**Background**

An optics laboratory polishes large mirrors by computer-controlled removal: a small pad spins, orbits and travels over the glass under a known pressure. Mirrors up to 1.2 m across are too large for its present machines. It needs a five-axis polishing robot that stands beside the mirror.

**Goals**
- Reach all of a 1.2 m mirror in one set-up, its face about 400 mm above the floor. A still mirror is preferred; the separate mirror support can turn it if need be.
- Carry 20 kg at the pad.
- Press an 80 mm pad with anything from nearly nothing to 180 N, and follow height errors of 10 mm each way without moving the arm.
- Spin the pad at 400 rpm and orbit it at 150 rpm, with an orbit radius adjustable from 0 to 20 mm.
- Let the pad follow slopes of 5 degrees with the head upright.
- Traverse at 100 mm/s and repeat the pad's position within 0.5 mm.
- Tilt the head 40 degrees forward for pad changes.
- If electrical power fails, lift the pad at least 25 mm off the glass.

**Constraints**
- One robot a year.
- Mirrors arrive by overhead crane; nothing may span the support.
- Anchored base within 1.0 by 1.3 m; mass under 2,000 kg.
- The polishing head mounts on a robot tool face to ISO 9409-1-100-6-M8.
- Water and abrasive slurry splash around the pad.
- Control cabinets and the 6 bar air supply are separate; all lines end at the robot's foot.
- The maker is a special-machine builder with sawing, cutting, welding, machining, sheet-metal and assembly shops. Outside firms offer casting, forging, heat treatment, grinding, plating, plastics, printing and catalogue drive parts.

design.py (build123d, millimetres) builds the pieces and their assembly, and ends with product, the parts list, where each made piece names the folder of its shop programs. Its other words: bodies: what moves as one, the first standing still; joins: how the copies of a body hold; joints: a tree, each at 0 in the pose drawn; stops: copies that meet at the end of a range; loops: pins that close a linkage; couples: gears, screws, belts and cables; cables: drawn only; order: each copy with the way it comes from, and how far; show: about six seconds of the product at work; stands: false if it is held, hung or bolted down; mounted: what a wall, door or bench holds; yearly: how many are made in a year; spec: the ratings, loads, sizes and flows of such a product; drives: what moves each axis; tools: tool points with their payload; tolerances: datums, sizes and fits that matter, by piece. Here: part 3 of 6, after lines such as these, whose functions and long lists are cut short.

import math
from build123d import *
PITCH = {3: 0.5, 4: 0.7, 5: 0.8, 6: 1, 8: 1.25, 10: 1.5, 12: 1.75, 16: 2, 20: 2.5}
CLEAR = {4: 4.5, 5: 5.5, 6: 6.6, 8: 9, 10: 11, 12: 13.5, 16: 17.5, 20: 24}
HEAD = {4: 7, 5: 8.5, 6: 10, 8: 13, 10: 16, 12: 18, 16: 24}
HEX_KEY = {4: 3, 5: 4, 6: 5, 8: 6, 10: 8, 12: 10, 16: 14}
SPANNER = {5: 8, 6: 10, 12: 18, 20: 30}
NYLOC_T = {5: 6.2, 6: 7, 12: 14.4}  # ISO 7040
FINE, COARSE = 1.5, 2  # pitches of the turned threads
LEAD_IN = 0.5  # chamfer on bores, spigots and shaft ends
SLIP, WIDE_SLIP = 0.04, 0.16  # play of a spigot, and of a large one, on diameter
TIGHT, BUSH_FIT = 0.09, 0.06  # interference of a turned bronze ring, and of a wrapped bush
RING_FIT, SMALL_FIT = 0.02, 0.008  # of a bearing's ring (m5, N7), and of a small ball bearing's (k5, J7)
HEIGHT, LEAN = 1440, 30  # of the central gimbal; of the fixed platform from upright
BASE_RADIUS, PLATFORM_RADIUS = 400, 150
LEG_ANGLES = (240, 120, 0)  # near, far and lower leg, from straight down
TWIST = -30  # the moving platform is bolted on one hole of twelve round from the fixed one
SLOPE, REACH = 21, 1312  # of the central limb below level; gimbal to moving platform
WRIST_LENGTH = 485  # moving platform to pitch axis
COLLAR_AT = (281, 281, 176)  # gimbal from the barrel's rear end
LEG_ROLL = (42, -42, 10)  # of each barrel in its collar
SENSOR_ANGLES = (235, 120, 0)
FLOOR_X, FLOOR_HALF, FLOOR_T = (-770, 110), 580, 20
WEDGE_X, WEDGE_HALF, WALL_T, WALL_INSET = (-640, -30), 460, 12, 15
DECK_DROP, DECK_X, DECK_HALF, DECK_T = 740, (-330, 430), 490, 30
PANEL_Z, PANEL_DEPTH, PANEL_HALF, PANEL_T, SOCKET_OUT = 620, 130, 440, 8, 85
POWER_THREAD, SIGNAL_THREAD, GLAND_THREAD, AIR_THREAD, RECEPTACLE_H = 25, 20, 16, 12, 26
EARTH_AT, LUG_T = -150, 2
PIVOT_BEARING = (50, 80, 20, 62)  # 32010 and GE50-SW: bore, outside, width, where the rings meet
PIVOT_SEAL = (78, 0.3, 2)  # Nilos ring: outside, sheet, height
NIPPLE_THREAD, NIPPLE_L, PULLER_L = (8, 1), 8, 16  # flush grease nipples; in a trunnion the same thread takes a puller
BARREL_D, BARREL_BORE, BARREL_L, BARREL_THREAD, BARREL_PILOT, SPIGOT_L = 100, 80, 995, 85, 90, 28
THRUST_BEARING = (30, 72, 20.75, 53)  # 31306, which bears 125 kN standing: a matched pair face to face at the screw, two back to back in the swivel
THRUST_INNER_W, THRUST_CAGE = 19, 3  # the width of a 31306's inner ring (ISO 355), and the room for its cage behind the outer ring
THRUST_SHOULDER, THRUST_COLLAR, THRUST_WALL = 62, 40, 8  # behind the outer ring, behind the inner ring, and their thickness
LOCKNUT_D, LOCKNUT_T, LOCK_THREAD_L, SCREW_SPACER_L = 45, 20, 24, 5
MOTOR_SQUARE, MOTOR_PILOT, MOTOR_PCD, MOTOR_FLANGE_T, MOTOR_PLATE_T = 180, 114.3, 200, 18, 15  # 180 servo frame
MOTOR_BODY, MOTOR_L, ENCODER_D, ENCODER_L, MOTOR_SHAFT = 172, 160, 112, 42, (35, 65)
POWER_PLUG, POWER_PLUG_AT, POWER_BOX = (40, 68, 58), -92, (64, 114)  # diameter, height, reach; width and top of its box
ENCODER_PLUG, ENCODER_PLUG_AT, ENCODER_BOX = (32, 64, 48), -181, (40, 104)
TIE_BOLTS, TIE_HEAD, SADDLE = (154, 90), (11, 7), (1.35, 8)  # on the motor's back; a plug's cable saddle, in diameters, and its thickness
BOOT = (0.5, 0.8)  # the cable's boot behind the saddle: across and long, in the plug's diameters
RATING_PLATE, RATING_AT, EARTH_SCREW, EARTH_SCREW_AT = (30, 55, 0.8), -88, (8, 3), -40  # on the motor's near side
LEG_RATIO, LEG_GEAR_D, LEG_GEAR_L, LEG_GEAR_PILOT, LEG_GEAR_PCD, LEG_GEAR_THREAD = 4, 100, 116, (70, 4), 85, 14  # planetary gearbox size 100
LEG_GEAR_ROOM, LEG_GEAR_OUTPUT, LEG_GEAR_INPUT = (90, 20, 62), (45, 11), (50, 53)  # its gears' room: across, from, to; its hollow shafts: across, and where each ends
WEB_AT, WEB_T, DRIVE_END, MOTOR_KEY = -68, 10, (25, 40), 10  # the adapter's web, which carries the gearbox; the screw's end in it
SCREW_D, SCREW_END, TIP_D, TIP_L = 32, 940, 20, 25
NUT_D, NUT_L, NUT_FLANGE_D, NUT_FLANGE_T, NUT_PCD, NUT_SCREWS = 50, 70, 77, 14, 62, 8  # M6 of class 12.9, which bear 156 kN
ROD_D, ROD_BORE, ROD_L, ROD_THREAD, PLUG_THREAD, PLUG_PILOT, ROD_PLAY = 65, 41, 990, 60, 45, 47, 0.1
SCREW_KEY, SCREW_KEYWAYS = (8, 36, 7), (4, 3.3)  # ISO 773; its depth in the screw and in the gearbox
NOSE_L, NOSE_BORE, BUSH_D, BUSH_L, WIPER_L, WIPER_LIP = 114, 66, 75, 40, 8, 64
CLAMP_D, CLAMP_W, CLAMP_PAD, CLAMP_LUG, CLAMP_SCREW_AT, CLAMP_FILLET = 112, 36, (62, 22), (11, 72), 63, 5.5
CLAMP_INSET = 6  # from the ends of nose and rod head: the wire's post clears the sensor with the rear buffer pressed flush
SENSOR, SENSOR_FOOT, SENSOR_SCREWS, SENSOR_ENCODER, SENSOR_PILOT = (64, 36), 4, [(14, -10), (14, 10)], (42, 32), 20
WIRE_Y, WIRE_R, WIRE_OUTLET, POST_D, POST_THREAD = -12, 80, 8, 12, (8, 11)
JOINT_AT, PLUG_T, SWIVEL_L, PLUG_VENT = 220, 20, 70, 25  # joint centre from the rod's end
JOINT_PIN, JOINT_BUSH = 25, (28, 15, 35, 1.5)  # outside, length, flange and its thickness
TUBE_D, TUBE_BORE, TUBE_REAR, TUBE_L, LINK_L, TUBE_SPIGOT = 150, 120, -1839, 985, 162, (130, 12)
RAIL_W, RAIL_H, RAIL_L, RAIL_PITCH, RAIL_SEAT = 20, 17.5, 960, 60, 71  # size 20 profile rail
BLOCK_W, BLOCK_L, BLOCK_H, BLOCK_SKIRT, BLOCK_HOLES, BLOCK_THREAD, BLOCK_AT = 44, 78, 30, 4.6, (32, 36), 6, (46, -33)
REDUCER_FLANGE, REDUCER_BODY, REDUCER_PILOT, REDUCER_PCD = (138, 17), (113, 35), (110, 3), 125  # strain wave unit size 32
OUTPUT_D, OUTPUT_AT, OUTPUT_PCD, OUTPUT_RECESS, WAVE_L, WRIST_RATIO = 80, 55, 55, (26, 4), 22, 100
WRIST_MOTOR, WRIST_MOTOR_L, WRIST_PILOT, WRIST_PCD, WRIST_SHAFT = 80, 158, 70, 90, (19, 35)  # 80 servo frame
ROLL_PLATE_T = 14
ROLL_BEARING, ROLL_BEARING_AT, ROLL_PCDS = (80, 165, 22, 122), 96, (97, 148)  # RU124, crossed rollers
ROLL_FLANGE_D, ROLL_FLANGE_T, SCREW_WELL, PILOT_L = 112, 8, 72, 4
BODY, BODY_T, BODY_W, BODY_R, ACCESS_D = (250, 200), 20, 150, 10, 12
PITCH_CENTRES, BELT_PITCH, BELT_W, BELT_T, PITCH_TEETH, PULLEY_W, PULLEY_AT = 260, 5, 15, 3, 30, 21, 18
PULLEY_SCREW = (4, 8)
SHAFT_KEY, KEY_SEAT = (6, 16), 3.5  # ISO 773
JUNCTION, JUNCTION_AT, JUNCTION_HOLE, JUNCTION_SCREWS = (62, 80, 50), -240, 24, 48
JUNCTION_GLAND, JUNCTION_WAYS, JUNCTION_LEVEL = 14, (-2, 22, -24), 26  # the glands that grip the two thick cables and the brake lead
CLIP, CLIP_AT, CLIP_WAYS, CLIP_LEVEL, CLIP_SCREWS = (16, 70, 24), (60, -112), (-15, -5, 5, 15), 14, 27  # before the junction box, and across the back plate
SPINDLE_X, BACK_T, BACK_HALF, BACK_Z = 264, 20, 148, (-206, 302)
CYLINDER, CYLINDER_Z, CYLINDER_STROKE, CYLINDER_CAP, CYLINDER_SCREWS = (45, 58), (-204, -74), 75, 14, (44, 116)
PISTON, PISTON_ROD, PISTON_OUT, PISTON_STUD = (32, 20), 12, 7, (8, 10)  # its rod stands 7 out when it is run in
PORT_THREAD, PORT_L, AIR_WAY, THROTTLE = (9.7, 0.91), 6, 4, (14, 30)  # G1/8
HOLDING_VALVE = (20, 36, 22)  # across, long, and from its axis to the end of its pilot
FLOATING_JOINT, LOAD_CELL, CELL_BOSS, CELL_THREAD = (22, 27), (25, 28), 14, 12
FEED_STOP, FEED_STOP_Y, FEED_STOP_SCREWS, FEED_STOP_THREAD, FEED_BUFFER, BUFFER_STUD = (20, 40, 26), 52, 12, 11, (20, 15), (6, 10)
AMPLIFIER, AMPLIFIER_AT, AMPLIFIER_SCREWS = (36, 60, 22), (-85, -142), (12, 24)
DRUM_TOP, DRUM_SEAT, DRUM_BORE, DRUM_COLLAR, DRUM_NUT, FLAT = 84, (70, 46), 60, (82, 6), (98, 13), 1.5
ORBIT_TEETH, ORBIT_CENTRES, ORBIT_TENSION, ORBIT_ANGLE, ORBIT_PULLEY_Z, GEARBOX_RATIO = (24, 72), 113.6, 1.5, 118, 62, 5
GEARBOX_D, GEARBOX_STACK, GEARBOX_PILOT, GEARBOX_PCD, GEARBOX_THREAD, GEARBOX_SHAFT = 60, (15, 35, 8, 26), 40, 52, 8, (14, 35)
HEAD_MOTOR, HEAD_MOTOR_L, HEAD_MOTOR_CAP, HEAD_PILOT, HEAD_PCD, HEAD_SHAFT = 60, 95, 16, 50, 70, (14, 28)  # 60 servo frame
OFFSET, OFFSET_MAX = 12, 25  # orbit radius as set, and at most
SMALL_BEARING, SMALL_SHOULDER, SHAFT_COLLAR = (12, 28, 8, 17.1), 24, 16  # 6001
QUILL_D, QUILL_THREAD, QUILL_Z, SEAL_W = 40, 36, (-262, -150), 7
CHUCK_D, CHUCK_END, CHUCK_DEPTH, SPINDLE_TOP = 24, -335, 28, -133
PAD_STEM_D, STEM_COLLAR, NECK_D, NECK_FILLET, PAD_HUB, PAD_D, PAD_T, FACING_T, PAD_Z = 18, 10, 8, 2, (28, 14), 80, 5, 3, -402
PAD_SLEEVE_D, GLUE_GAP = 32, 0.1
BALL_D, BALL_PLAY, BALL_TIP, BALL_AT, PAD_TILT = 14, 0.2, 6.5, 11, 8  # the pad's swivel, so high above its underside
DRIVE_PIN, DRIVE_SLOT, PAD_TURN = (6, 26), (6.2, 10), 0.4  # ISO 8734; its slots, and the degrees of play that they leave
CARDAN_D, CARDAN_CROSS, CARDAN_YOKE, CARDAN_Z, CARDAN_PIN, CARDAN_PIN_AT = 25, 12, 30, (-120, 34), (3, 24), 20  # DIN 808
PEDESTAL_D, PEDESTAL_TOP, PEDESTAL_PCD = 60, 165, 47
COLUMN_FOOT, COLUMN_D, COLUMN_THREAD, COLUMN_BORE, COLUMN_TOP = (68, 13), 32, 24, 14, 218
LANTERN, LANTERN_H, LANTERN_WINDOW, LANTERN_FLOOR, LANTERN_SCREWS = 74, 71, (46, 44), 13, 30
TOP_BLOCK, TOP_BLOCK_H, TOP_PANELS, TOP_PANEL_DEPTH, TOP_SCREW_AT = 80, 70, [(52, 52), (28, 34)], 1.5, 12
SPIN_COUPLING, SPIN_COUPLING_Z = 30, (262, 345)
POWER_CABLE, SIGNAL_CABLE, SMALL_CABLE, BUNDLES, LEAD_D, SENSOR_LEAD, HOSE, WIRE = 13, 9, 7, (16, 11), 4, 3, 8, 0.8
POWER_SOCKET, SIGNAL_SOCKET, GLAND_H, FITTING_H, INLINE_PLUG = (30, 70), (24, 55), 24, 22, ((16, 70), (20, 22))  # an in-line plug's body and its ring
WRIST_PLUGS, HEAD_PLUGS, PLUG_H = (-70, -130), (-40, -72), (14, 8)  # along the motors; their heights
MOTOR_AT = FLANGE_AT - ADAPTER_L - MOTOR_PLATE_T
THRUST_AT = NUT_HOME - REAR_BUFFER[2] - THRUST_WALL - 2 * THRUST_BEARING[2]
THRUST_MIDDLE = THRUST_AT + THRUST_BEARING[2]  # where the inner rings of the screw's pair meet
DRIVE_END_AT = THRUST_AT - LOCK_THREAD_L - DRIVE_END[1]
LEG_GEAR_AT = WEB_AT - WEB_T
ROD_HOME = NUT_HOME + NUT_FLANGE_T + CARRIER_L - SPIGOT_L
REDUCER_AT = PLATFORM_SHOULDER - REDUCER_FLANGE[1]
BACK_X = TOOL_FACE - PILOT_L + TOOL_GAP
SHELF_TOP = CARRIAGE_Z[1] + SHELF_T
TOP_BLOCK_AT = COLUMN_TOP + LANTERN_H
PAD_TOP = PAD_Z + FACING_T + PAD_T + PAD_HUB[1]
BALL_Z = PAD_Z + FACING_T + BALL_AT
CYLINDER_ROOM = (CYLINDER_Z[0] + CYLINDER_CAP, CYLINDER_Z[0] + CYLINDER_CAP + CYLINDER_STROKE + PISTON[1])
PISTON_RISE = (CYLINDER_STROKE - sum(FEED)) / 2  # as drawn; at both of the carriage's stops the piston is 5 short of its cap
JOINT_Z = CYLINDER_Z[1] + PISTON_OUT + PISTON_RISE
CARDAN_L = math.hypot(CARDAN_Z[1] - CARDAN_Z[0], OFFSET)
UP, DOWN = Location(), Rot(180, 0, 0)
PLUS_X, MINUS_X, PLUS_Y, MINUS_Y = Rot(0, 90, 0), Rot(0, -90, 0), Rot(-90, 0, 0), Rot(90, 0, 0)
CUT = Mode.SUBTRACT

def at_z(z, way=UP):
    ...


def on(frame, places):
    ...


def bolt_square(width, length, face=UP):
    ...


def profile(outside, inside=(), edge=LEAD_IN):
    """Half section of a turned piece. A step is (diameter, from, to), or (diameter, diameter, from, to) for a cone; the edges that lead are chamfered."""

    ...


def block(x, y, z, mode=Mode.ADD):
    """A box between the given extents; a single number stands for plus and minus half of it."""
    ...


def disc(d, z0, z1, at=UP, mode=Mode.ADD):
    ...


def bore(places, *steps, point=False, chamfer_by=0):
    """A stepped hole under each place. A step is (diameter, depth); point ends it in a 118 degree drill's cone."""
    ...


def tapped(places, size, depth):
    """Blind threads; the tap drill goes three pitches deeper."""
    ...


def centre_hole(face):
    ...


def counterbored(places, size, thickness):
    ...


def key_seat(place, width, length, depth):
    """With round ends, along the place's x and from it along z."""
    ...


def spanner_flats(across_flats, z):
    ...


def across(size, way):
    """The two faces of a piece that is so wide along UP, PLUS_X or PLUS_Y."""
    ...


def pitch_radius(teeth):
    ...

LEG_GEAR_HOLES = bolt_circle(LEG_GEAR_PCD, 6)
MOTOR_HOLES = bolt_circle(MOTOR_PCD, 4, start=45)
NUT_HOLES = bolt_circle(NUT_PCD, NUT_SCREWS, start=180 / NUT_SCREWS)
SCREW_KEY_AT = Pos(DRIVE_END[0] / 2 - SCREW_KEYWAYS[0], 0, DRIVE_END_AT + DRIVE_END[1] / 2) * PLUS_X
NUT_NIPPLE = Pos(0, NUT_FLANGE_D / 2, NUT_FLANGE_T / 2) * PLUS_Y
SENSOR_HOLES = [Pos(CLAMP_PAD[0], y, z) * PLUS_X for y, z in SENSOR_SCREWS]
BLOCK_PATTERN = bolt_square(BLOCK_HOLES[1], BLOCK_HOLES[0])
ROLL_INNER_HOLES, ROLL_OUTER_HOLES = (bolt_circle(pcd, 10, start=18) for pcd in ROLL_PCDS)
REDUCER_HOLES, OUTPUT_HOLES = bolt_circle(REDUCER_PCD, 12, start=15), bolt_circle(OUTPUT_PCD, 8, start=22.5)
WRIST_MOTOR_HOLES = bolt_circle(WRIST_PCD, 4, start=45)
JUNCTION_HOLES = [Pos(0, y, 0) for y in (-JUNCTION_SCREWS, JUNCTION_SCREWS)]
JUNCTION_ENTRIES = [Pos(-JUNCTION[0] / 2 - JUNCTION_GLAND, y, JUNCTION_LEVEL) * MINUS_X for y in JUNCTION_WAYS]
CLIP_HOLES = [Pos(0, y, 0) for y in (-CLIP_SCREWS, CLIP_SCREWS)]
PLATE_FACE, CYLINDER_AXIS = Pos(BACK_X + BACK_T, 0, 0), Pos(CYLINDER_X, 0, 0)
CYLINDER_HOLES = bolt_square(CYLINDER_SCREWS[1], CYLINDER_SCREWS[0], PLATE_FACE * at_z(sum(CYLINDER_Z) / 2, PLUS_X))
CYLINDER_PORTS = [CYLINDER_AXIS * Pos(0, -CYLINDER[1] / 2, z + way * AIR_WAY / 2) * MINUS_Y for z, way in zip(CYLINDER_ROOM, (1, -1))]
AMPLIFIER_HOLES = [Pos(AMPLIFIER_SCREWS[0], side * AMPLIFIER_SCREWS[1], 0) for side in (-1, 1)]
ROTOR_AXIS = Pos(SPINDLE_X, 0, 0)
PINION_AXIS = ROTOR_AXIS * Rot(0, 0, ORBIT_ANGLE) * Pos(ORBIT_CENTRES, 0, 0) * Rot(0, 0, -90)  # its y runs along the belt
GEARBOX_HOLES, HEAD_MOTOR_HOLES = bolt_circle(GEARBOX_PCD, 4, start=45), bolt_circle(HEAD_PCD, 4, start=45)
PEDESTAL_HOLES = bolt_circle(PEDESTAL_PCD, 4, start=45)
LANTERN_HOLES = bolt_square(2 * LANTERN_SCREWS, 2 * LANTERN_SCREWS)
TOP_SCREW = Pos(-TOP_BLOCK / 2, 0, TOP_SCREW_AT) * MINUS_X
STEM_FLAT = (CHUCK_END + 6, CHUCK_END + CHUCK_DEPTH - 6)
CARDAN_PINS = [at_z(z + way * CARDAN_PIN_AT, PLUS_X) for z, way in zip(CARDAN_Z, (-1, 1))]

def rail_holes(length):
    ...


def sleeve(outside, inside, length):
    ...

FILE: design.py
def make_pad_stem():
    """It ends in a ball, whose hardened cross pin drives the pad: 70 MPa of bending at the rated 5.7 N m, and 210 at the peak."""
    shank, collar = SMALL_BEARING[0] - SLIP, CHUCK_END - STEM_COLLAR
    shaft = profile([(NECK_D, BALL_Z, PAD_TOP), (NECK_D, PAD_STEM_D, PAD_TOP, collar), (PAD_STEM_D, collar, CHUCK_END), (shank, CHUCK_END, CHUCK_END + CHUCK_DEPTH)])
    with BuildPart() as stem:
        with BuildSketch(Plane.XZ) as section:
            with Locations((0, BALL_Z)):
                Circle(BALL_D / 2)
            with Locations((0, BALL_Z - BALL_TIP)):
                Rectangle(BALL_D, BALL_D, align=Align.MIN, mode=Mode.INTERSECT)
            add(Plane.XZ.to_local_coords(shaft))
            fillet(section.vertices().sort_by_distance((NECK_D / 2, BALL_Z + BALL_TIP, 0))[0], NECK_FILLET)
        revolve(axis=Axis.Z)
        disc(DRIVE_PIN[0], -BALL_D, BALL_D, at_z(BALL_Z, PLUS_X), CUT)
        block((shank / 2 - FLAT, shank), shank, STEM_FLAT, CUT)
    return stem.part


def make_pad():
    """The stem's ball presses on the greased cone of its socket, 14 above the glass; the pin drives it by the flanks of two upright slots, which let it tilt, and hang when it is lifted."""
    top, cone = PAD_T + PAD_HUB[1], math.radians(59)
    apex = BALL_AT - BALL_D / 2 / math.sin(cone)
    with BuildPart() as pad:
        revolve(profile([(PAD_D, 0, PAD_T), (PAD_HUB[0] - GLUE_GAP, PAD_T, top)]), Axis.Z)
        fillet(pad.edges().filter_by(GeomType.CIRCLE).filter_by_position(Axis.Z, PAD_T, PAD_T).sort_by(SortBy.RADIUS)[0], LEAD_IN)
        bore([at_z(top)], (BALL_D + BALL_PLAY, top - apex - (BALL_D + BALL_PLAY) / 2 / math.tan(cone)), point=True, chamfer_by=LEAD_IN)
        with BuildSketch(Plane.YZ):
            with Locations((0, BALL_AT)):
                SlotOverall(*DRIVE_SLOT[::-1], rotation=90)
        extrude(amount=PAD_HUB[0], both=True, mode=CUT)
    return pad.part


def make_pad_sleeve():
    """Glued over the hub, it shuts the slots against slurry and keeps the pin in."""
    return sleeve(PAD_SLEEVE_D, *PAD_HUB)


def make_pad_facing():
    with BuildPart() as facing:
        disc(PAD_D, 0, FACING_T)
    return facing.part


def make_pedestal():
    """With both its bearings, it is put over the spin shaft from above."""
    _, seat, width, _ = SMALL_BEARING
    start = SHELF_TOP - 3
    low, high = start + width, PEDESTAL_TOP - PILOT_L - width
    with BuildPart() as pedestal:
        revolve(profile([(GEARBOX_PILOT - 4 - SLIP, start, SHELF_TOP), (PEDESTAL_D, SHELF_TOP, PEDESTAL_TOP)],
                        [(seat - SMALL_FIT, start, low), (SMALL_SHOULDER, low, high), (seat - SMALL_FIT, high, PEDESTAL_TOP)]), Axis.Z)
        bore(on(at_z(PEDESTAL_TOP), PEDESTAL_HOLES), (CLEAR[5], PEDESTAL_TOP - SHELF_TOP))
    return pedestal.part


def make_column():
    foot, spigot = PEDESTAL_TOP + COLUMN_FOOT[1], PEDESTAL_TOP - PILOT_L
    with BuildPart() as column:
        revolve(profile([(SMALL_BEARING[1] - SMALL_FIT - SLIP, spigot, PEDESTAL_TOP), (COLUMN_FOOT[0], PEDESTAL_TOP, foot), (COLUMN_D, foot, COLUMN_TOP),
                         (COLUMN_THREAD - 1.5 * FINE, COLUMN_TOP, COLUMN_TOP + 3), (COLUMN_THREAD, COLUMN_TOP + 3, COLUMN_TOP + LANTERN_FLOOR)],
                        [(SMALL_SHOULDER - 2, spigot, spigot + 2), (COLUMN_BORE, spigot + 2, COLUMN_TOP + LANTERN_FLOOR)]), Axis.Z)
        counterbored(on(at_z(foot), PEDESTAL_HOLES), 5, COLUMN_FOOT[1])
    return column.part


def make_spin_shaft():
    """It is pinned to the cardan shaft on the bench; its bearings slide on down to its collar, with retaining compound."""
    shaft, seat, yoke = SMALL_BEARING[0], SHELF_TOP - 3, CARDAN_Z[1] + CARDAN_YOKE
    start, end = yoke - 17, SPIN_COUPLING_Z[0] + 20
    with BuildPart() as spin_shaft:
        revolve(profile([(shaft + SMALL_FIT, start, yoke), (SHAFT_COLLAR, yoke, seat), (shaft - SLIP, seat, end)]), Axis.Z)
        centre_hole(at_z(start, DOWN))
        centre_hole(at_z(end))
        for flat in ((start, yoke), (SPIN_COUPLING_Z[0], end)):
            block((shaft / 2 - FLAT, shaft), shaft, flat, CUT)
        disc(CARDAN_PIN[0], -shaft, shaft, CARDAN_PINS[1], CUT)
    return spin_shaft.part


def make_lantern():
    with BuildPart() as lantern:
        block(LANTERN, LANTERN, (0, LANTERN_H))
        with BuildSketch(Plane.XZ):
            with Locations((0, LANTERN_FLOOR + LANTERN_WINDOW[1] / 2)):
                RectangleRounded(*LANTERN_WINDOW, 5.5)
        extrude(amount=LANTERN, both=True, mode=CUT)
        bore([DOWN], (COLUMN_THREAD, LANTERN_FLOOR))
        bore([at_z(LANTERN_H)], (GEARBOX_PILOT, LANTERN_H / 2), chamfer_by=LEAD_IN)
        counterbored(on(DOWN, LANTERN_HOLES), 5, LANTERN_H)
    return lantern.part


def make_top_block():
    """Carries the spin gearbox, and houses its coupling."""
    with BuildPart() as top:
        block(TOP_BLOCK, TOP_BLOCK, (0, TOP_BLOCK_H))
        for k, panel in enumerate(TOP_PANELS, 1):
            with BuildSketch(*[Plane(at_z(TOP_BLOCK_H / 2) * face) for face in across(TOP_BLOCK, PLUS_Y)]):
                RectangleRounded(*panel, 5.5)
            extrude(amount=-k * TOP_PANEL_DEPTH, mode=CUT)
        tapped([TOP_SCREW], 5, 14)
        bore([at_z(TOP_BLOCK_H)], (GEARBOX_PILOT, 4), (SPIN_COUPLING + 4, TOP_BLOCK_H), chamfer_by=LEAD_IN)
        counterbored(on(DOWN, GEARBOX_HOLES), 5, TOP_BLOCK_H)
        tapped(on(DOWN, LANTERN_HOLES), 5, 12)
    return top.part


# Bought parts, to their catalogue sizes


def hexagon(across_flats, z0, z1, mode=Mode.ADD):
    with BuildSketch(Plane.XY.offset(z0)) as section:
        RegularPolygon(across_flats / 2, 6, major_radius=False)
    extrude(section.sketch, z1 - z0, mode=mode)


def make_cap_screw(size, length):
    with BuildPart() as screw:
        revolve(profile([(size, -length, 0), (HEAD[size], 0, size)], edge=size / 10), Axis.Z)
        hexagon(HEX_KEY[size], size * 0.45, size, CUT)
    return screw.part


def make_countersunk_screw(size, length):
    with BuildPart() as screw:
        revolve(profile([(size, -length, -0.62 * size), (size, 2.24 * size, -0.62 * size, 0)], edge=size / 10), Axis.Z)
        hexagon(HEX_KEY[size] * 0.8, -0.44 * size, 0, CUT)
    return screw.part


def make_button_screw(size, length):
    head, height = {4: (7.6, 2.2), 5: (9.5, 2.75), 6: (10.5, 3.3)}[size]
    with BuildPart() as screw:
        revolve(profile([(size, -length, 0), (head, head * 0.9, 0, height * 0.4), (head * 0.9, head * 0.45, height * 0.4, height)]), Axis.Z)
        hexagon(HEX_KEY[size] * 0.75, height * 0.3, height, CUT)
    return screw.part


def make_set_screw(size, length):
    with BuildPart() as screw:
        revolve(profile([(size, -length, 0)], edge=0.6), Axis.Z)
        hexagon(size / 2, -size / 2, 0, CUT)
    return screw.part


def make_nyloc(size):
    with BuildPart() as nut:
        hexagon(SPANNER[size], 0, NYLOC_T[size])
        disc(size, 0, NYLOC_T[size], mode=CUT)
    return nut.part


def make_washer(outside, inside, thickness):
    with BuildPart() as washer:
        disc(outside, 0, thickness)
        disc(inside, 0, thickness, mode=CUT)
    return washer.part


def make_circlip(groove, outside, thickness):
    with BuildPart() as clip:
        add(make_washer(outside, groove, thickness))
        block((0, outside), outside / 12, (0, thickness), CUT)
    return clip.part


def make_pivot_seal():
    """Its flat is clamped against a bearing's inner ring, at z = 0, and its rim runs on the outer ring."""
    outside, sheet, height = PIVOT_SEAL
    hole, flat, rim = PIVOT_BEARING[0] / 2 + 0.05, PIVOT_BEARING[3] / 2 - sheet, outside / 2
    with BuildPart() as seal:
        with BuildSketch(Plane.XZ):
            Polygon((hole, 0), (flat, 0), (flat + height, height - sheet), (rim - height, height - sheet), (rim - sheet, 0.05), (rim, 0.05),
                    (rim - height + sheet, height), (flat + height - sheet, height), (flat - sheet, sheet), (hole, sheet), align=None)
        revolve(axis=Axis.Z)
    return seal.part


def make_grease_nipple():
    with BuildPart() as nipple:
        revolve(profile([(NIPPLE_THREAD[0], -NIPPLE_L, 0)]), Axis.Z)
        bore([UP], (2, NIPPLE_L), chamfer_by=1.5)
    return nipple.part


def lip_seal(shaft, seat, back):
    lip = shaft - 0.6
    with BuildPart() as seal:
        revolve(profile([(seat + 0.1, 0, SEAL_W)], [(lip, 0, 2), (lip, back, 2, SEAL_W - 2), (back, SEAL_W - 2, SEAL_W)]), Axis.Z)
    return seal.part


def make_shaft_seal():
    return lip_seal(SHAFT_COLLAR, SMALL_BEARING[1], SMALL_SHOULDER)


def make_swivel_seal():
    return lip_seal(THRUST_COLLAR, THRUST_BEARING[1], THRUST_SHOULDER)


def make_feed_buffer():
    with BuildPart() as buffer:
        revolve(profile([(BUFFER_STUD[0], -BUFFER_STUD[1], 0), (FEED_BUFFER[0], 0, FEED_BUFFER[1])]), Axis.Z)
    return buffer.part


def make_earth_lug():
    with BuildPart() as lug:
        disc(16, 0, LUG_T)
        block((-14, 0), 8, (0, LUG_T))
        disc(8, 12, 30, at_z(4, MINUS_X))
        disc(8.4, 0, LUG_T, mode=CUT)
    return lug.part


def make_cable_clamp():
    with BuildPart() as clamp:
        block(*CLIP[:2], (0, CLIP[2]))
        bore([Pos(CLIP[0] / 2, y, CLIP_LEVEL) * PLUS_X for y in CLIP_WAYS], (HOSE, CLIP[0]))
        bore(on(at_z(CLIP[2]), CLIP_HOLES), (CLEAR[5], CLIP[2]))
    return clamp.part


def make_anchor():
    """Through-bolt with its washer and nut; the washer's underside is z = 0."""
    # Its length in the concrete is left off
    with BuildPart() as anchor:
        disc(20, -FLOOR_T, 30)
        disc(37, 0, 3)
        hexagon(SPANNER[20], 3, 21)
    return anchor.part


def make_dowel(d, length):
    with BuildPart() as dowel:
        revolve(profile([(d, 0, length)], edge=0.3), Axis.Z)
    return dowel.part


def make_hard_pin(d, length):
    """ISO 8734, drawn with its interference in a tight reamed hole (m6/N7)."""
    return make_dowel(d + RING_FIT, length)


def make_key(width, length, height=None):
    with BuildPart() as key:
        with BuildSketch():
            SlotOverall(length, width)
        extrude(amount=height or width)
    return key.part


def make_inner_ring(bearing):
    # A bearing is two rings with a hairline between them, and the pairs are preloaded
    return sleeve(bearing[3], bearing[0], bearing[2])


def make_outer_ring(bearing):
    return sleeve(bearing[1], bearing[3] + 0.1, bearing[2])


def make_thrust_bearing_inner():
    """Its wide end is z = 0; at the other end the outer ring stands beyond it."""
    return sleeve(THRUST_BEARING[3], THRUST_BEARING[0], THRUST_INNER_W)


def make_roll_bearing_inner():
    with BuildPart() as ring:
        add(make_inner_ring(ROLL_BEARING))
        bore(on(DOWN, ROLL_INNER_HOLES), (5, ROLL_BEARING[2]))
    return ring.part


def make_roll_bearing_outer():
    with BuildPart() as ring:
        add(make_outer_ring(ROLL_BEARING))
        counterbored(on(at_z(ROLL_BEARING[2]), ROLL_OUTER_HOLES), 5, ROLL_BEARING[2])
    return ring.part


def make_locknut(thread, outside, face, height):
    """Slotted bearing nut; its narrow face is z = 0."""
    with BuildPart() as nut:
        revolve(profile([(face, 0, 1.5), (outside, 1.5, height)], [(thread, 0, height)]), Axis.Z)
        with PolarLocations(outside / 2, 4):
            Box(4, 6, 2 * height, mode=CUT)
    return nut.part


def make_joint_bush():
    outside, length, flange, thickness = JOINT_BUSH
    with BuildPart() as bush:
        revolve(profile([(outside + BUSH_FIT, -length, 0), (flange, 0, thickness)], [(JOINT_PIN, -length, thickness)], edge=0.3), Axis.Z)
    return bush.part


def make_wiper():
    with BuildPart() as wiper:
        revolve(profile([(BUSH_D + TIGHT, 0, WIPER_L)], [(ROD_D + 3, WIPER_LIP, 0, WIPER_L - 1), (WIPER_LIP, WIPER_L - 1, WIPER_L)]), Axis.Z)
    return wiper.part

def key_on(d, width, z, mode=Mode.ADD):
    """A shaft's parallel key, or the keyway for it in a hub."""
    block((0, d / 2 + 2.5 + 0.3 * (mode == CUT)), width, z, mode)


def flat_bore(d, z0, z1):
    """A hub's bore for a shaft with a flat."""
    with BuildSketch(Plane.XY.offset(z0)) as section:
        Circle(d / 2)
        with Locations((d - FLAT, 0)):
            Rectangle(d, d, mode=CUT)
    extrude(section.sketch, z1 - z0, mode=CUT)


def servo_body(square, width, flange, length, pcd, pilot, shaft):
    """A servo's flange on z = 0, its body behind with the corners fluted for the screws, and the room of its rotor."""
    flute = square / 2 - pcd / math.sqrt(8)
    with BuildSketch() as plate:
        RectangleRounded(square, square, flute / 2)
    extrude(plate.sketch, -flange)
    with BuildSketch() as section:
        Rectangle(width, width)
        with GridLocations(square, square, 2, 2):
            RectangleRounded(3.8 * flute, 3.8 * flute, flute * 0.8, mode=CUT)
    extrude(section.sketch, -length)
    disc(pilot - SLIP, 0, 3)
    disc(shaft + 0.1, -length + 8, 3, mode=CUT)
    disc(width / 2 + 1, -length * 0.6, -flange - 5, mode=CUT)


def servo_rotor(width, flange, length, shaft, key):
    with BuildPart() as rotor:
        disc(shaft[0], -length + 9, shaft[1])
        disc(width / 2, -length * 0.6 + 0.1, -flange - 5.1)
        key_on(shaft[0], key, (shaft[1] * 0.4, shaft[1] - 2))
    return rotor.part


def make_leg_motor():
    with BuildPart() as motor:
        servo_body(MOTOR_SQUARE, MOTOR_BODY, MOTOR_FLANGE_T, MOTOR_L, MOTOR_PCD, MOTOR_PILOT, MOTOR_SHAFT[0])
        with BuildSketch(Plane.XY.offset(-MOTOR_FLANGE_T - 14)):
            with Locations(*[(x, y) for x in (-32, 0, 32) for y in (-MOTOR_BODY / 2, MOTOR_BODY / 2) if x or y > 0]):
                Rectangle(14, 8)
        extrude(amount=MOTOR_FLANGE_T + 40 - MOTOR_L, mode=CUT)  # cooling flutes
        side = Pos(0, -MOTOR_BODY / 2, 0)
        with Locations(side * at_z(RATING_AT, MINUS_Y)):
            Box(*RATING_PLATE, align=(Align.CENTER, Align.CENTER, Align.MIN))
        disc(EARTH_SCREW[0], 0, EARTH_SCREW[1], side * at_z(EARTH_SCREW_AT, MINUS_Y))
        disc(ENCODER_D, -MOTOR_L - ENCODER_L, -MOTOR_L)
        for head in bolt_square(*TIE_BOLTS, at_z(-MOTOR_L, DOWN)):
            disc(TIE_HEAD[0], 0, TIE_HEAD[1], head)
        for (width, top), z, plug in ((POWER_BOX, POWER_PLUG_AT, POWER_PLUG), (ENCODER_BOX, ENCODER_PLUG_AT, ENCODER_PLUG)):
            block((-top, -MOTOR_BODY / 4 - 2), width, (z - width / 2, z + width / 2))
            disc(plug[0] - 8, top, top + 12, at_z(z, MINUS_X))
        bore(MOTOR_HOLES, (CLEAR[12], MOTOR_FLANGE_T))
    return motor.part


def make_leg_rotor():
    return servo_rotor(MOTOR_BODY, MOTOR_FLANGE_T, MOTOR_L, MOTOR_SHAFT, MOTOR_KEY)


def make_elbow_plug(d, height, reach):
    """Screws onto a motor's socket along z; its cable leaves along +x."""
    bend = d * 0.6
    with BuildPart() as plug:
        with BuildLine(Plane.XZ):
            FilletPolyline((0, 0), (0, height), (reach, height), radius=bend)
        with BuildSketch():
            Circle(d * 0.42)
        sweep()
        disc(d, 0, height / 3)
        disc(d * 0.95, reach - 16, reach, at_z(height, PLUS_X))
        block((reach - SADDLE[1], reach), SADDLE[0] * d, (height - d / 4, height + d / 4))
        disc(BOOT[0] * d, reach, reach + BOOT[1] * d, at_z(height, PLUS_X))
        disc(d - 8, 0, 12, mode=CUT)
    return plug.part


def make_leg_gearbox():
    """The housing, with the ring gear. Its output face is z = 0, and the motor lies above."""
    (pilot, depth), (room, low, high) = LEG_GEAR_PILOT, LEG_GEAR_ROOM
    with BuildPart() as housing:
        revolve(profile([(pilot - SLIP, -depth, 0), (LEG_GEAR_D, 0, LEG_GEAR_L)],
                        [(LEG_GEAR_OUTPUT[0] + 0.1, -depth, low), (room, low, high), (LEG_GEAR_INPUT[0] + 0.1, high, LEG_GEAR_L)]), Axis.Z)
        bore(on(DOWN, LEG_GEAR_HOLES), (8, LEG_GEAR_THREAD), (8 - PITCH[8], LEG_GEAR_THREAD + 3))
    return housing.part


def make_leg_gearbox_output():
    """The planet carrier, whose hollow shaft takes the ball screw's keyed end."""
    (shaft, out), (room, low, _), floor = LEG_GEAR_OUTPUT, LEG_GEAR_ROOM, LEG_GEAR_AT - DRIVE_END_AT + 1
    with BuildPart() as carrier:
        revolve(profile([(shaft, -out, low + 0.1), (room - 1, low + 0.1, LEG_GEAR_INPUT[1] - 0.1)], [(DRIVE_END[0] + RING_FIT, -out, floor)]), Axis.Z)
        block((0, DRIVE_END[0] / 2 + SCREW_KEYWAYS[1]), SCREW_KEY[0], (-out, floor), CUT)
    return carrier.part


def make_leg_gearbox_sun():
    """The sun's hub, which takes the motor's keyed shaft."""
    (hub, start), (room, _, high), floor = LEG_GEAR_INPUT, LEG_GEAR_ROOM, LEG_GEAR_AT - MOTOR_AT - MOTOR_SHAFT[1] - 1
    with BuildPart() as sun:
        revolve(profile([((hub + room) / 2, start, high - 0.1), (hub, high - 0.1, LEG_GEAR_L)], [(MOTOR_SHAFT[0] + RING_FIT, floor, LEG_GEAR_L)]), Axis.Z)
        key_on(MOTOR_SHAFT[0], MOTOR_KEY, (floor, LEG_GEAR_L), CUT)
    return sun.part


def make_ball_screw():
    """Ground from bar, with a collar for the thrust bearings. Run right out it buckles at about 140 kN."""
    journal, thread, shoulder = THRUST_BEARING[0], THRUST_AT - LOCK_THREAD_L, THRUST_MIDDLE + THRUST_INNER_W
    with BuildPart() as screw:
        revolve(profile([(DRIVE_END[0], DRIVE_END_AT, thread), (journal, thread, shoulder), (THRUST_COLLAR, shoulder, shoulder + THRUST_WALL),
                         (SCREW_D, shoulder + THRUST_WALL, SCREW_END), (TIP_D - SLIP, SCREW_END, SCREW_END + TIP_L)]), Axis.Z)
        key_seat(SCREW_KEY_AT, *SCREW_KEY)
        tapped([at_z(SCREW_END + TIP_L)], 8, 18)
    return screw.part


def make_ball_nut():
    with BuildPart() as nut:
        revolve(profile([(NUT_FLANGE_D, 0, NUT_FLANGE_T), (NUT_D - SLIP, NUT_FLANGE_T, NUT_FLANGE_T + NUT_L)], [(SCREW_D + 0.1, 0, NUT_FLANGE_T + NUT_L)]), Axis.Z)
        counterbored(on(DOWN, NUT_HOLES), 6, NUT_FLANGE_T)
        bore([NUT_NIPPLE], (NIPPLE_THREAD[0], NIPPLE_L + 2), (3, NUT_FLANGE_D / 2))
    return nut.part


WIRE_DRUM = Pos(CLAMP_PAD[0] + SENSOR_FOOT + SENSOR[0] / 2, WIRE_Y, 0) * MINUS_Y


def make_wire_drum():
    """In its clamp's frame: the case of the drum on a foot, with the spring's cover on one side."""
    size, width = SENSOR
    foot = CLAMP_PAD[0] + SENSOR_FOOT
    with BuildPart() as sensor:
        block((foot, foot + size), (WIRE_Y - width / 2, WIRE_Y + width / 2), size)
        block((CLAMP_PAD[0], foot), 2 * CLAMP_PAD[1], CLAMP_W)
        disc(size * 0.8, -width / 2 - 3, 0, WIRE_DRUM)
        bore([WIRE_DRUM * at_z(width / 2)], (SENSOR_PILOT, PILOT_L))
        disc(10, 0, size / 2 + WIRE_OUTLET, Pos(WIRE_R, WIRE_Y, 0))
        bore(on(Pos(SENSOR_FOOT, 0, 0), SENSOR_HOLES), (CLEAR[4], SENSOR_FOOT))
    return sensor.part


def make_wire_encoder():
    with BuildPart() as encoder:
        revolve(profile([(SENSOR_PILOT, -PILOT_L, 0), (SENSOR_ENCODER[0], 0, SENSOR_ENCODER[1])], edge=1), Axis.Z)
    return encoder.part


def rail_section(play):
    with BuildSketch(Plane.YZ) as section:
        Rectangle(RAIL_W + 2 * play, RAIL_H + play, align=(Align.CENTER, Align.MIN))
        with Locations((-RAIL_W / 2 - 1, RAIL_H * 0.55), (RAIL_W / 2 + 1, RAIL_H * 0.55)):
            Circle(3.5 - play, mode=CUT)
    return section.sketch


def make_rail(length):
    with BuildPart() as rail:
        extrude(rail_section(0), length / 2, both=True)
        bore(on(at_z(RAIL_H), rail_holes(length)), (9.5, 8.5), (6, RAIL_H))
    return rail.part


def make_guide_block():
    with BuildPart() as carriage:
        block(BLOCK_L - 26, BLOCK_W, (BLOCK_SKIRT, BLOCK_H))
        block(BLOCK_L, BLOCK_W - 1, (BLOCK_SKIRT, BLOCK_H - 1))
        extrude(rail_section(0.03), BLOCK_L, both=True, mode=CUT)
        bore(on(at_z(BLOCK_H), BLOCK_PATTERN), (5, BLOCK_THREAD), (4.2, BLOCK_THREAD + 2))
    return carriage.part


def make_circular_spline():
    """The reducer's housing; its input face is z = 0."""
    (flange, thickness), (body, length), (pilot, depth) = REDUCER_FLANGE, REDUCER_BODY, REDUCER_PILOT
    with BuildPart() as housing:
        revolve(profile([(pilot - SLIP, -depth, 0), (flange, 0, thickness), (body - SLIP, thickness, thickness + length)], [(OUTPUT_D + 0.1, -depth, thickness + length)]), Axis.Z)
        bore(on(DOWN, REDUCER_HOLES), (CLEAR[6], thickness))
    return housing.part


def make_flexspline():
    """The reducer's cup with its output flange."""
    with BuildPart() as cup:
        revolve(profile([(OUTPUT_D - SLIP, 1, OUTPUT_AT)], [(OUTPUT_D - 3, 1, OUTPUT_AT - 20)]), Axis.Z)
        bore([at_z(OUTPUT_AT)], OUTPUT_RECESS)
        bore(on(at_z(OUTPUT_AT), OUTPUT_HOLES), (10, 15))
    return cup.part


WAVE_SCREW = at_z(WAVE_L - 3, MINUS_X) * at_z(WRIST_SHAFT[0] / 2 + PULLEY_SCREW[1])


def make_wave_generator():
    with BuildPart() as generator:
        revolve(profile([(36, 0, 3), (OUTPUT_D - 3.1, 3, 16), (36, 16, WAVE_L)], [(WRIST_SHAFT[0] + RING_FIT, 0, WAVE_L)]), Axis.Z)
        key_on(WRIST_SHAFT[0], SHAFT_KEY[0], (0, WAVE_L), CUT)
        disc(PULLEY_SCREW[0], -PULLEY_SCREW[1] - 1, 2, WAVE_SCREW, CUT)
    return generator.part


def make_wrist_motor():
    with BuildPart() as motor:
        servo_body(WRIST_MOTOR, WRIST_MOTOR - 1, 10, WRIST_MOTOR_L, WRIST_PCD, WRIST_PILOT, WRIST_SHAFT[0])
        for z in WRIST_PLUGS:
            block(24, (WRIST_MOTOR / 2 - 2, WRIST_MOTOR / 2 + PLUG_H[0]), (z - 12, z + 12))  # power and encoder plugs
        bore(WRIST_MOTOR_HOLES, (CLEAR[6], 10))
    return motor.part


def make_wrist_rotor():
    return servo_rotor(WRIST_MOTOR - 1, 10, WRIST_MOTOR_L, WRIST_SHAFT, SHAFT_KEY[0])


PULLEYS = {"Pitch pulley": (PITCH_TEETH, WRIST_SHAFT[0], SHAFT_KEY[0]), "Orbit pulley": (ORBIT_TEETH[0], GEARBOX_SHAFT[0], 5), "Drum pulley": (ORBIT_TEETH[1], DRUM_SEAT[0], 0)}


def set_screw_place(shaft, key):
    """A pulley's set screw bears on the shaft's flat, or opposite its key."""
    return at_z(PULLEY_W / 2, MINUS_X if key else PLUS_X) * at_z(shaft / 2 - FLAT * (not key) + PULLEY_SCREW[1])


def make_pulley(teeth, shaft, key):
    """HTD 5M pulley with one flange, at z = 0; a pair has them on opposite sides, so that the belt goes on straight. The large one is bored for a flat."""
    rim, flange = pitch_radius(teeth) - 0.57, (PULLEY_W - BELT_W) / 2 - 1
    with BuildPart() as pulley:
        with BuildSketch():
            Circle(rim)
            with PolarLocations(rim - 0.6, teeth):
                Circle(1.5, mode=CUT)
        extrude(amount=PULLEY_W)
        disc(2 * rim + 7, 0, flange)
        if key:
            disc(shaft + SLIP, 0, PULLEY_W, mode=CUT)
            key_on(shaft, key, (0, PULLEY_W), CUT)
        else:
            flat_bore(shaft + SLIP, 0, PULLEY_W)
        disc(PULLEY_SCREW[0], -PULLEY_SCREW[1] - 1, rim, set_screw_place(shaft, key), CUT)
    return pulley.part


def make_belt(teeth, other_teeth, centres):
    """Round a pulley at the origin and one along +x."""
    with BuildPart() as belt:
        for back, mode in ((BELT_T, Mode.ADD), (0, CUT)):
            r, s = (pitch_radius(n) - 0.57 + back for n in (teeth, other_teeth))
            sine = (r - s) / centres
            cosine = math.sqrt(1 - sine ** 2)
            a, b = ([(x + q * sine, side * q * cosine) for side in (1, -1)] for x, q in ((0, r), (centres, s)))
            with BuildSketch(Plane.XY.offset((PULLEY_W - BELT_W) / 2)):
                with BuildLine():
                    ThreePointArc(a[0], (-r, 0), a[1])
                    Line(a[1], b[1])
                    ThreePointArc(b[1], (centres + s, 0), b[0])
                    Line(b[0], a[0])
                make_face()
            extrude(amount=BELT_W, dir=(0, 0, 1), mode=mode)
    return belt.part


def make_junction_box():
    length, width, height = JUNCTION
    with BuildPart() as box:
        block(length, width, (0, height))
        chamfer(box.edges().group_by(Axis.Z)[-1], 8)
        block(length / 2, 2 * JUNCTION_SCREWS + 14, (0, 4))
        bore(on(at_z(4), JUNCTION_HOLES), (CLEAR[5], 4))
        for entry, d in zip(JUNCTION_ENTRIES, (*BUNDLES, LEAD_D)):
            disc(d + 6, -JUNCTION_GLAND, 0, entry)
    return box.part


def make_socket(thread, d, height):
    """Bulkhead coupler, screwed through the plate below z = 0: the robot's plug is in one side, and the other is a shrouded, keyed receptacle for the cabinet's."""
    # The coupler and the robot's plug are drawn as one
    with BuildPart() as socket:
        revolve(profile([(d - 4, 4, 16), (d, 16, height * 0.7), (d, d * 0.7, height * 0.7, height)]), Axis.Z)
        hexagon(d, 0, 4)
        disc(thread, -PANEL_T - 4, 0)
        disc(thread - 2, -RECEPTACLE_H, 0)
        bore([at_z(-RECEPTACLE_H, DOWN)], (thread - 5, RECEPTACLE_H / 2))
        block((thread / 2 - 4, thread / 2 - 2), 2, (-RECEPTACLE_H, 0))
    return socket.part


def make_gland():
    with BuildPart() as gland:
        disc(GLAND_THREAD, -8, 0)
        hexagon(20, 0, 5)
        revolve(profile([(19, 5, 18), (19, 14, 18, GLAND_H)]), Axis.Z)
        disc(SIGNAL_CABLE + 0.5, -8, GLAND_H, mode=CUT)
    return gland.part


def make_air_fitting():
    with BuildPart() as fitting:
        disc(AIR_THREAD, -WALL_T - 8, 0)
        hexagon(17, 0, 8)
        disc(14, 8, FITTING_H)
        disc(6, -WALL_T - 8, FITTING_H, mode=CUT)
    return fitting.part


TRANSMITTER = PLATE_FACE * Pos(9, -CYLINDER[1] / 2, sum(CYLINDER_ROOM) / 2) * MINUS_Y


def make_cylinder():
    """Low-friction air cylinder, in the head's frame. Its upper port has a plain fitting, so that the pad can give way quickly."""
    lower, upper = CYLINDER_PORTS
    with BuildPart() as cylinder:
        block((BACK_X + BACK_T, BACK_X + BACK_T + CYLINDER[0]), CYLINDER[1], CYLINDER_Z)
        disc(PISTON[0], *CYLINDER_ROOM, CYLINDER_AXIS, CUT)
        disc(PISTON_ROD + 0.05, CYLINDER_ROOM[0], CYLINDER_Z[1], CYLINDER_AXIS, CUT)
        disc(THROTTLE[0], 0, PLUG_H[0], upper)
        bore([upper * at_z(PLUG_H[0])], (AIR_WAY, PLUG_H[0] + CYLINDER[1] / 2))
        bore([lower], (PORT_THREAD[0], PORT_L + 2), (AIR_WAY, CYLINDER[1] / 2))
        with Locations(TRANSMITTER):
            Box(6, CYLINDER_STROKE, 6, align=(Align.CENTER, Align.CENTER, Align.MIN))  # the position transmitter, on the cylinder's side
        counterbored([hole * at_z(CYLINDER[0]) for hole in CYLINDER_HOLES], 5, CYLINDER[0])
    return cylinder.part


def make_piston():
    low, (stud, length) = CYLINDER_ROOM[0] + PISTON_RISE, PISTON_STUD
    with BuildPart() as piston:
        revolve(profile([(PISTON[0] - 0.05, low, low + PISTON[1]), (PISTON_ROD, low + PISTON[1], JOINT_Z), (stud, JOINT_Z, JOINT_Z + length)]), Axis.Z)
    return piston.part


def make_throttle():
    """It meters the lower chamber's air both ways, and is set to 50 mm/s; if the hose bursts, it also slows the carriage until the holding valve has shut."""
    d, length = THROTTLE
    seat = length - PORT_L - 2
    with BuildPart() as throttle:
        revolve(profile([(PORT_THREAD[0], -PORT_L, 0), (d, 0, length)], [(AIR_WAY, -PORT_L, seat), (PORT_THREAD[0], seat, length)]), Axis.Z)
        disc(d / 2, AIR_WAY, d, at_z(length / 2, PLUS_X))  # the needle's knob
    return throttle.part


def make_holding_valve():
    """Pilot-operated check valve: air always gets in to lift the pad, but leaves the lower chamber only while the hose has pressure.
    Its pilot is fed from the hose's side, beyond the throttle, so that a burst is felt at once."""
    # The tee that feeds the pilot is drawn with it
    d, length, top = HOLDING_VALVE
    with BuildPart() as valve:
        revolve(profile([(PORT_THREAD[0], -PORT_L, 0), (d, 0, length)], [(AIR_WAY, -PORT_L, length)]), Axis.Z)
        disc(d * 0.6, AIR_WAY, top, at_z(length / 2, PLUS_Y))  # the pilot
    return valve.part


def make_floating_joint():
    # Its stud floats 0.5 sideways and 5 degrees, so that the rails put no side load on the piston; it is drawn as one
    (d, length), (stud, stud_length) = FLOATING_JOINT, PISTON_STUD
    with BuildPart() as coupler:
        revolve(profile([(d, 0, length), (stud, length, length + stud_length)]), Axis.Z)
        spanner_flats(d - 3, (0, length / 3))
        bore([DOWN], (stud, CELL_THREAD))
    return coupler.part


def make_load_cell():
    d, length = LOAD_CELL
    with BuildPart() as cell:
        revolve(profile([(CELL_BOSS, 0, 2), (d, 2, length - 2), (CELL_BOSS, length - 2, length)]), Axis.Z)
        spanner_flats(d - 3, (0, length))
        bore([DOWN, at_z(length)], (PISTON_STUD[0], CELL_THREAD))
    return cell.part


def make_amplifier():
    with BuildPart() as box:
        block(*AMPLIFIER[:2], (0, AMPLIFIER[2]))
        fillet(box.edges().filter_by(Axis.Z), 3)
        bore(on(at_z(AMPLIFIER[2]), AMPLIFIER_HOLES), (CLEAR[5], AMPLIFIER[2]))
    return box.part


def make_gearbox_front():
    """The planetary gearbox's output face is z = 0, and its shaft points down."""
    with BuildPart() as front:
        revolve(profile([(GEARBOX_PILOT - SLIP, -3, 0), (GEARBOX_D, 0, GEARBOX_STACK[0])], [(GEARBOX_SHAFT[0] + 0.1, -3, GEARBOX_STACK[0])]), Axis.Z)
        bore(on(DOWN, GEARBOX_HOLES), (5, GEARBOX_THREAD), (4.2, GEARBOX_THREAD + 2))
    return front.part


def make_gearbox_ring():
    with BuildPart() as ring:
        revolve(profile([(GEARBOX_D, GEARBOX_STACK[0], sum(GEARBOX_STACK[:2]))], [(46, GEARBOX_STACK[0], sum(GEARBOX_STACK[:2]))]), Axis.Z)
    return ring.part


def make_gearbox_adapter():
    start, neck, top = (sum(GEARBOX_STACK[:n]) for n in (2, 3, 4))
    with BuildPart() as adapter:
        disc(GEARBOX_D, start, neck)
        block(HEAD_MOTOR, HEAD_MOTOR, (neck, top))
        bore([at_z(top)], (HEAD_PILOT, 4), (26.1, top - start))
        bore(on(at_z(top), HEAD_MOTOR_HOLES), (4, 12))
        bore([Pos(-HEAD_MOTOR / 2, 0, (neck + top) / 2) * MINUS_X], (9, 2))  # the plug over the clamp ring's screw
    return adapter.part


def make_gearbox_output():
    (shaft, length), low = GEARBOX_SHAFT, GEARBOX_STACK[0]
    with BuildPart() as carrier:
        revolve(profile([(shaft, -length, low + 0.1), (45, low + 0.1, low + 22)]), Axis.Z)
        key_on(shaft, 5, (2 - length, -14))
    return carrier.part


def make_gearbox_sun():
    top = sum(GEARBOX_STACK)
    with BuildPart() as sun:
        revolve(profile([(12, GEARBOX_STACK[0] + 22.5, sum(GEARBOX_STACK[:2])), (26, sum(GEARBOX_STACK[:2]), top - 5)], [(HEAD_SHAFT[0], top - HEAD_SHAFT[1], top - 5)]), Axis.Z)
        key_on(HEAD_SHAFT[0], 5, (top - HEAD_SHAFT[1], top), CUT)
    return sun.part


def make_head_motor():
    with BuildPart() as motor:
        servo_body(HEAD_MOTOR, HEAD_MOTOR - 0.5, 7, HEAD_MOTOR_L, HEAD_PCD, HEAD_PILOT, HEAD_SHAFT[0])
        block(HEAD_MOTOR - 14, HEAD_MOTOR - 22, (-HEAD_MOTOR_L - HEAD_MOTOR_CAP, -HEAD_MOTOR_L))
        for z in HEAD_PLUGS:
            block((-HEAD_MOTOR / 2 - PLUG_H[1], -HEAD_MOTOR / 2 + 2), 18, (z - 9, z + 9))  # power and encoder plugs
        block((HEAD_MOTOR / 2 - 2, HEAD_MOTOR / 2), RATING_PLATE[0] - 6, (HEAD_PLUGS[1], HEAD_PLUGS[0] + 10))  # rating plate
        bore(HEAD_MOTOR_HOLES, (CLEAR[4], 7))
    return motor.part


def make_head_rotor():
    return servo_rotor(HEAD_MOTOR - 0.5, 7, HEAD_MOTOR_L, HEAD_SHAFT, 5)


SPIN_SCREWS = [at_z(z, way) * at_z(shaft / 2 + PULLEY_SCREW[1])
               for z, way, shaft in ((SPIN_COUPLING_Z[0] + 7, MINUS_Y, SMALL_BEARING[0]), (SPIN_COUPLING_Z[1] - 10, MINUS_X, GEARBOX_SHAFT[0]))]


def make_spin_coupling():
    low, high = SPIN_COUPLING_Z
    seat = TOP_BLOCK_AT + TOP_BLOCK_H - GEARBOX_SHAFT[1] - 1
    with BuildPart() as coupling:
        revolve(profile([(SPIN_COUPLING, low, low + 23), (SPIN_COUPLING - 8, low + 23, high - 24), (SPIN_COUPLING, high - 24, high)], [(GEARBOX_SHAFT[0] + SLIP, seat, high)]), Axis.Z)
        key_on(GEARBOX_SHAFT[0], 5, (seat, high), CUT)
        flat_bore(SMALL_BEARING[0] + SLIP, low, low + 21)
        for place in SPIN_SCREWS:
            disc(PULLEY_SCREW[0], -PULLEY_SCREW[1] - 1, 2, place, CUT)
    return coupling.part


def cardan_fork(way):
    """Two ears across the given way, about a joint centre at the origin, and the boss above them."""
    disc(CARDAN_D, -5, 14)
    with Locations(way):
        Box(CARDAN_D + 1, 20, CARDAN_CROSS + 0.1, mode=CUT) if way == PLUS_Y else Box(20, CARDAN_D + 1, CARDAN_CROSS + 0.1, mode=CUT)
    for side in (-1, 1):
        block(*((side * 4.5, side * CARDAN_D), 2 * CARDAN_D)[::1 if way == PLUS_Y else -1], 20, CUT)
    disc(5, -CARDAN_D, CARDAN_D, way, CUT)


def make_cardan_yoke():
    with BuildPart() as yoke:
        cardan_fork(PLUS_Y)
        disc(CARDAN_D, 14, CARDAN_YOKE - 3)
        disc(SHAFT_COLLAR, CARDAN_YOKE - 3, CARDAN_YOKE)
        flat_bore(SMALL_BEARING[0] + SLIP, CARDAN_YOKE - 17, CARDAN_YOKE - 2)
        disc(SMALL_BEARING[0] + SLIP, CARDAN_YOKE - 2, CARDAN_YOKE, mode=CUT)
        disc(CARDAN_PIN[0], -CARDAN_D, CARDAN_D, at_z(CARDAN_PIN_AT, PLUS_X), CUT)
    return yoke.part


def make_cardan_cross():
    with BuildPart() as cross:
        Box(CARDAN_CROSS, CARDAN_CROSS, 7)
        for way in (PLUS_X, PLUS_Y):
            disc(4.95, 1 - CARDAN_D / 2, CARDAN_D / 2 - 1, way)
    return cross.part


def make_cardan_tube():
    with BuildPart() as tube:
        cardan_fork(PLUS_X)
        disc(18, 14, CARDAN_L - 60)
        block(10.05, 10.05, (CARDAN_L - 112, CARDAN_L), CUT)
    return tube.part


def make_cardan_bar():
    with BuildPart() as bar:
        cardan_fork(PLUS_X)
        disc(14, 14, 55)
        block(10, 10, (55, 108))
    return bar.part


# Where everything stands


def spot(frame, x=0, y=0, z=0):
    return (frame * Pos(x, y, z)).position


def heading(frame, x=0, y=0, z=1):
    return (spot(frame, x, y, z) - frame.position).normalized()


def leaning(slope):
    """At the central gimbal: z runs forward, so far below level, and x down."""
    return Pos(0, 0, HEIGHT) * Rot(0, 90 + slope, 0)


def frame_at(origin, x, z):
    return Plane(origin, x_dir=x, z_dir=z).location


def gimbal(fork, along):
    """The frames of a cross that turns about the fork's y, and of the limb that turns in it about x."""
    pin = heading(fork, 0, 1, 0).cross(along).normalized()
    return frame_at(fork.position, pin, pin.cross(heading(fork, 0, 1, 0))), frame_at(fork.position, pin, along)


BASE, TUBE = leaning(LEAN), leaning(SLOPE)
DECK = BASE * Pos(DECK_DROP, 0, 0) * MINUS_X
PLATFORM = TUBE * at_z(REACH)
EARS = PLATFORM * Rot(0, 0, TWIST)
WRIST = PLATFORM * at_z(WRIST_LENGTH)
TOOL = Pos(WRIST.position)
ROTORS = TOOL * ROTOR_AXIS
SPINDLE = ROTORS * Pos(-OFFSET, 0, 0)
FORKS = [BASE * Rot(0, 0, a) * Pos(BASE_RADIUS, 0, 0) for a in LEG_ANGLES]
SEATS = [EARS * Rot(0, 0, a) * Pos(PLATFORM_RADIUS, 0, 0) for a in LEG_ANGLES]
LEGS = [seat.position - fork.position for fork, seat in zip(FORKS, SEATS)]
RINGS, COLLARS = zip(*[gimbal(fork, leg.normalized()) for fork, leg in zip(FORKS, LEGS)])
CROSSES, STEMS = zip(*[gimbal(seat, leg.normalized()) for seat, leg in zip(SEATS, LEGS)])
PLUMB = [frame_at(fork.position, Vector(0, 1, 0).cross(leg), leg) * at_z(-z) for fork, leg, z in zip(FORKS, LEGS, COLLAR_AT)]
BARRELS = [frame * Rot(0, 0, roll) for frame, roll in zip(PLUMB, LEG_ROLL)]
EXTENSION = [leg.length + z - ROD_HOME - ROD_L - JOINT_AT for leg, z in zip(LEGS, COLLAR_AT)]
NOSE_CLAMPS = [frame * at_z(BARREL_L + NOSE_L - CLAMP_W / 2 - CLAMP_INSET) * Rot(0, 0, a) for frame, a in zip(PLUMB, SENSOR_ANGLES)]

HEAD_CLAMPS = [frame * at_z(ROD_HOME + ROD_L + e + CLAMP_W / 2 + CLAMP_INSET) * Rot(0, 0, a) for frame, a, e in zip(PLUMB, SENSOR_ANGLES, EXTENSION)]
PANEL = Pos(WEDGE_X[0] + WALL_INSET, 0, PANEL_Z)
FRONT_WALL = frame_at((WEDGE_X[1] - WALL_INSET - WALL_T, 0, 0), (0, 1, 0), (1, 0, 0))
TUBE_END = PLATFORM * at_z(TUBE_REAR, DOWN)
ROLL_MOTOR = EARS * at_z(REDUCER_AT - ROLL_PLATE_T)
DRIVE_SIDE, SUPPORT_SIDE = (WRIST * frame_at((0, s * BODY_W / 2, 0), (0, 0, 1), (0, s, 0)) for s in (1, -1))
PITCH_MOTOR = DRIVE_SIDE * Pos(-PITCH_CENTRES, 0, 0) * Rot(0, 0, 180)
SPIN_GEARBOX = ROTORS * at_z(TOP_BLOCK_AT + TOP_BLOCK_H)
ORBIT_GEARBOX = TOOL * PINION_AXIS * at_z(SHELF_TOP)
HEAD_MOTOR_ON = at_z(sum(GEARBOX_STACK)) * DOWN
PLUGS_TURNED = {"spin": UP, "orbit": Rot(0, 0, 90)}

# Every screw and turned thread that has no nyloc nut is set with medium thread locker; bearings and slides are greased as they go in.
# The tapered bearings are greased again by the nipples in their trunnions, and each ball nut through its barrel's breather hole, with the leg 25 out.
# Keys are tapped into P9 seats, and m6 dowels into H7 holes with retaining compound; they are drawn at their nominal size and listed as pressed
PLACES, BODIES, ORDER = {}, {"frame": []}, []
JOINS, JOINTS, STOPS, LOOPS, COUPLES, DRIVES = [], [], [], [], [], []


class Bench:
    """A run of assembly steps; one with a name is built aside, and then put on as a whole."""

    def __init__(self, name=None):
        self.name, self.steps = name, [] if name else ORDER

    def step(self, names, way, travel):
        self.steps.append({"put": names, "from": way, "travel": travel} if self.steps else {"put": names})
        return names

    def unit(self, parts, frame, way=(0, 0, 1), travel=100):
        """Parts that come as one, each (piece, place, body)."""
        names = []
        for piece, place, body in parts:
            PLACES.setdefault(piece, []).append(place)
            names.append(f"{piece}-{len(PLACES[piece])}")
            BODIES.setdefault(body, []).append(names[-1])
        return self.step(names, heading(frame, *way), travel)

    def fit(self, piece, place, body, way=(0, 0, 1), travel=100, **joins):
        """One copy, which comes from that way in its own frame; weld=[...], press=[...] and the like name what it is joined to."""
        name, = self.unit([(piece, place, body)], place, way, travel)
        JOINS.extend([name, other, kind] for kind, others in joins.items() for other in others)
        return name

    def screws(self, size, length, places, body, kind="Screw"):
        return self.unit([(f"{kind} M{size}x{length}", place, body) for place in places], places[0], travel=length + 10)

    def screws_round(self, size, length, places, body, kind="Screw"):
        """Screws that stand round a tube go in one by one, from the side."""
        for place in places:
            self.screws(size, length, [place], body, kind)

    def by_way_of(self, frame, *moves):
        """The last step takes several straight moves, given from its place outward."""
        self.steps[-1] = {"put": self.steps[-1]["put"], "path": [spot(frame, *move) - frame.position for move in moves]}

    def bearing(self, piece, place, inner, outer, seat=None, way=(0, 0, 1), travel=60):
        """Both rings, on their two bodies; the outer one is pressed into the seat."""
        rings = self.unit([(piece + " inner", place, inner), (piece + " outer", place, outer)], place, way, travel)
        if seat:
            JOINS.append([rings[1], seat, "press"])
        return rings[0]

    def mount(self, other, frame, way=(0, 0, 1), travel=100):
        ORDER.append({"group": other.name, "steps": other.steps})
        self.step(["@" + other.name], heading(frame, *way), travel)

    def pulley(self, piece, place, body, way=(0, 0, 1)):
        """Slid onto its key or flat, and locked by a set screw."""
        name = self.fit(piece, place, body, way)
        self.fit("Set screw M%dx%d" % PULLEY_SCREW, place * set_screw_place(*PULLEYS[piece][1:]), body, travel=40)
        return name

    def cable_clamp(self, place, body):
        self.fit("Cable clamp", place, body, travel=30)
        self.screws(5, 35, on(place * at_z(CLIP[2]), CLIP_HOLES), body)

    def belt(self, piece, place, body):
        """Laid on the first pulley's flange; the second pulley enters its loop with the motor slid in, and then it is tensioned."""
        return self.fit(piece, place, body, travel=40)

    def dowel(self, piece, place, body, *holes):
        """Tapped in along -z until its leading end is at that place."""
        return self.fit(piece, place, body, travel=60, press=holes)


BACK = (0, 0, -1)
FLANGE_OUTWARD = at_z(PULLEY_W, DOWN)


def join(kind, name, *others):
    JOINS.extend([name, other, kind] for other in others)


def joint(name, kind, fixed, moving, frame, axis=(0, 0, 1), **more):
    JOINTS.append({"name": name, "type": kind, "on": fixed, "moves": moving, "at": frame.position, "axis": heading(frame, *axis), **more})
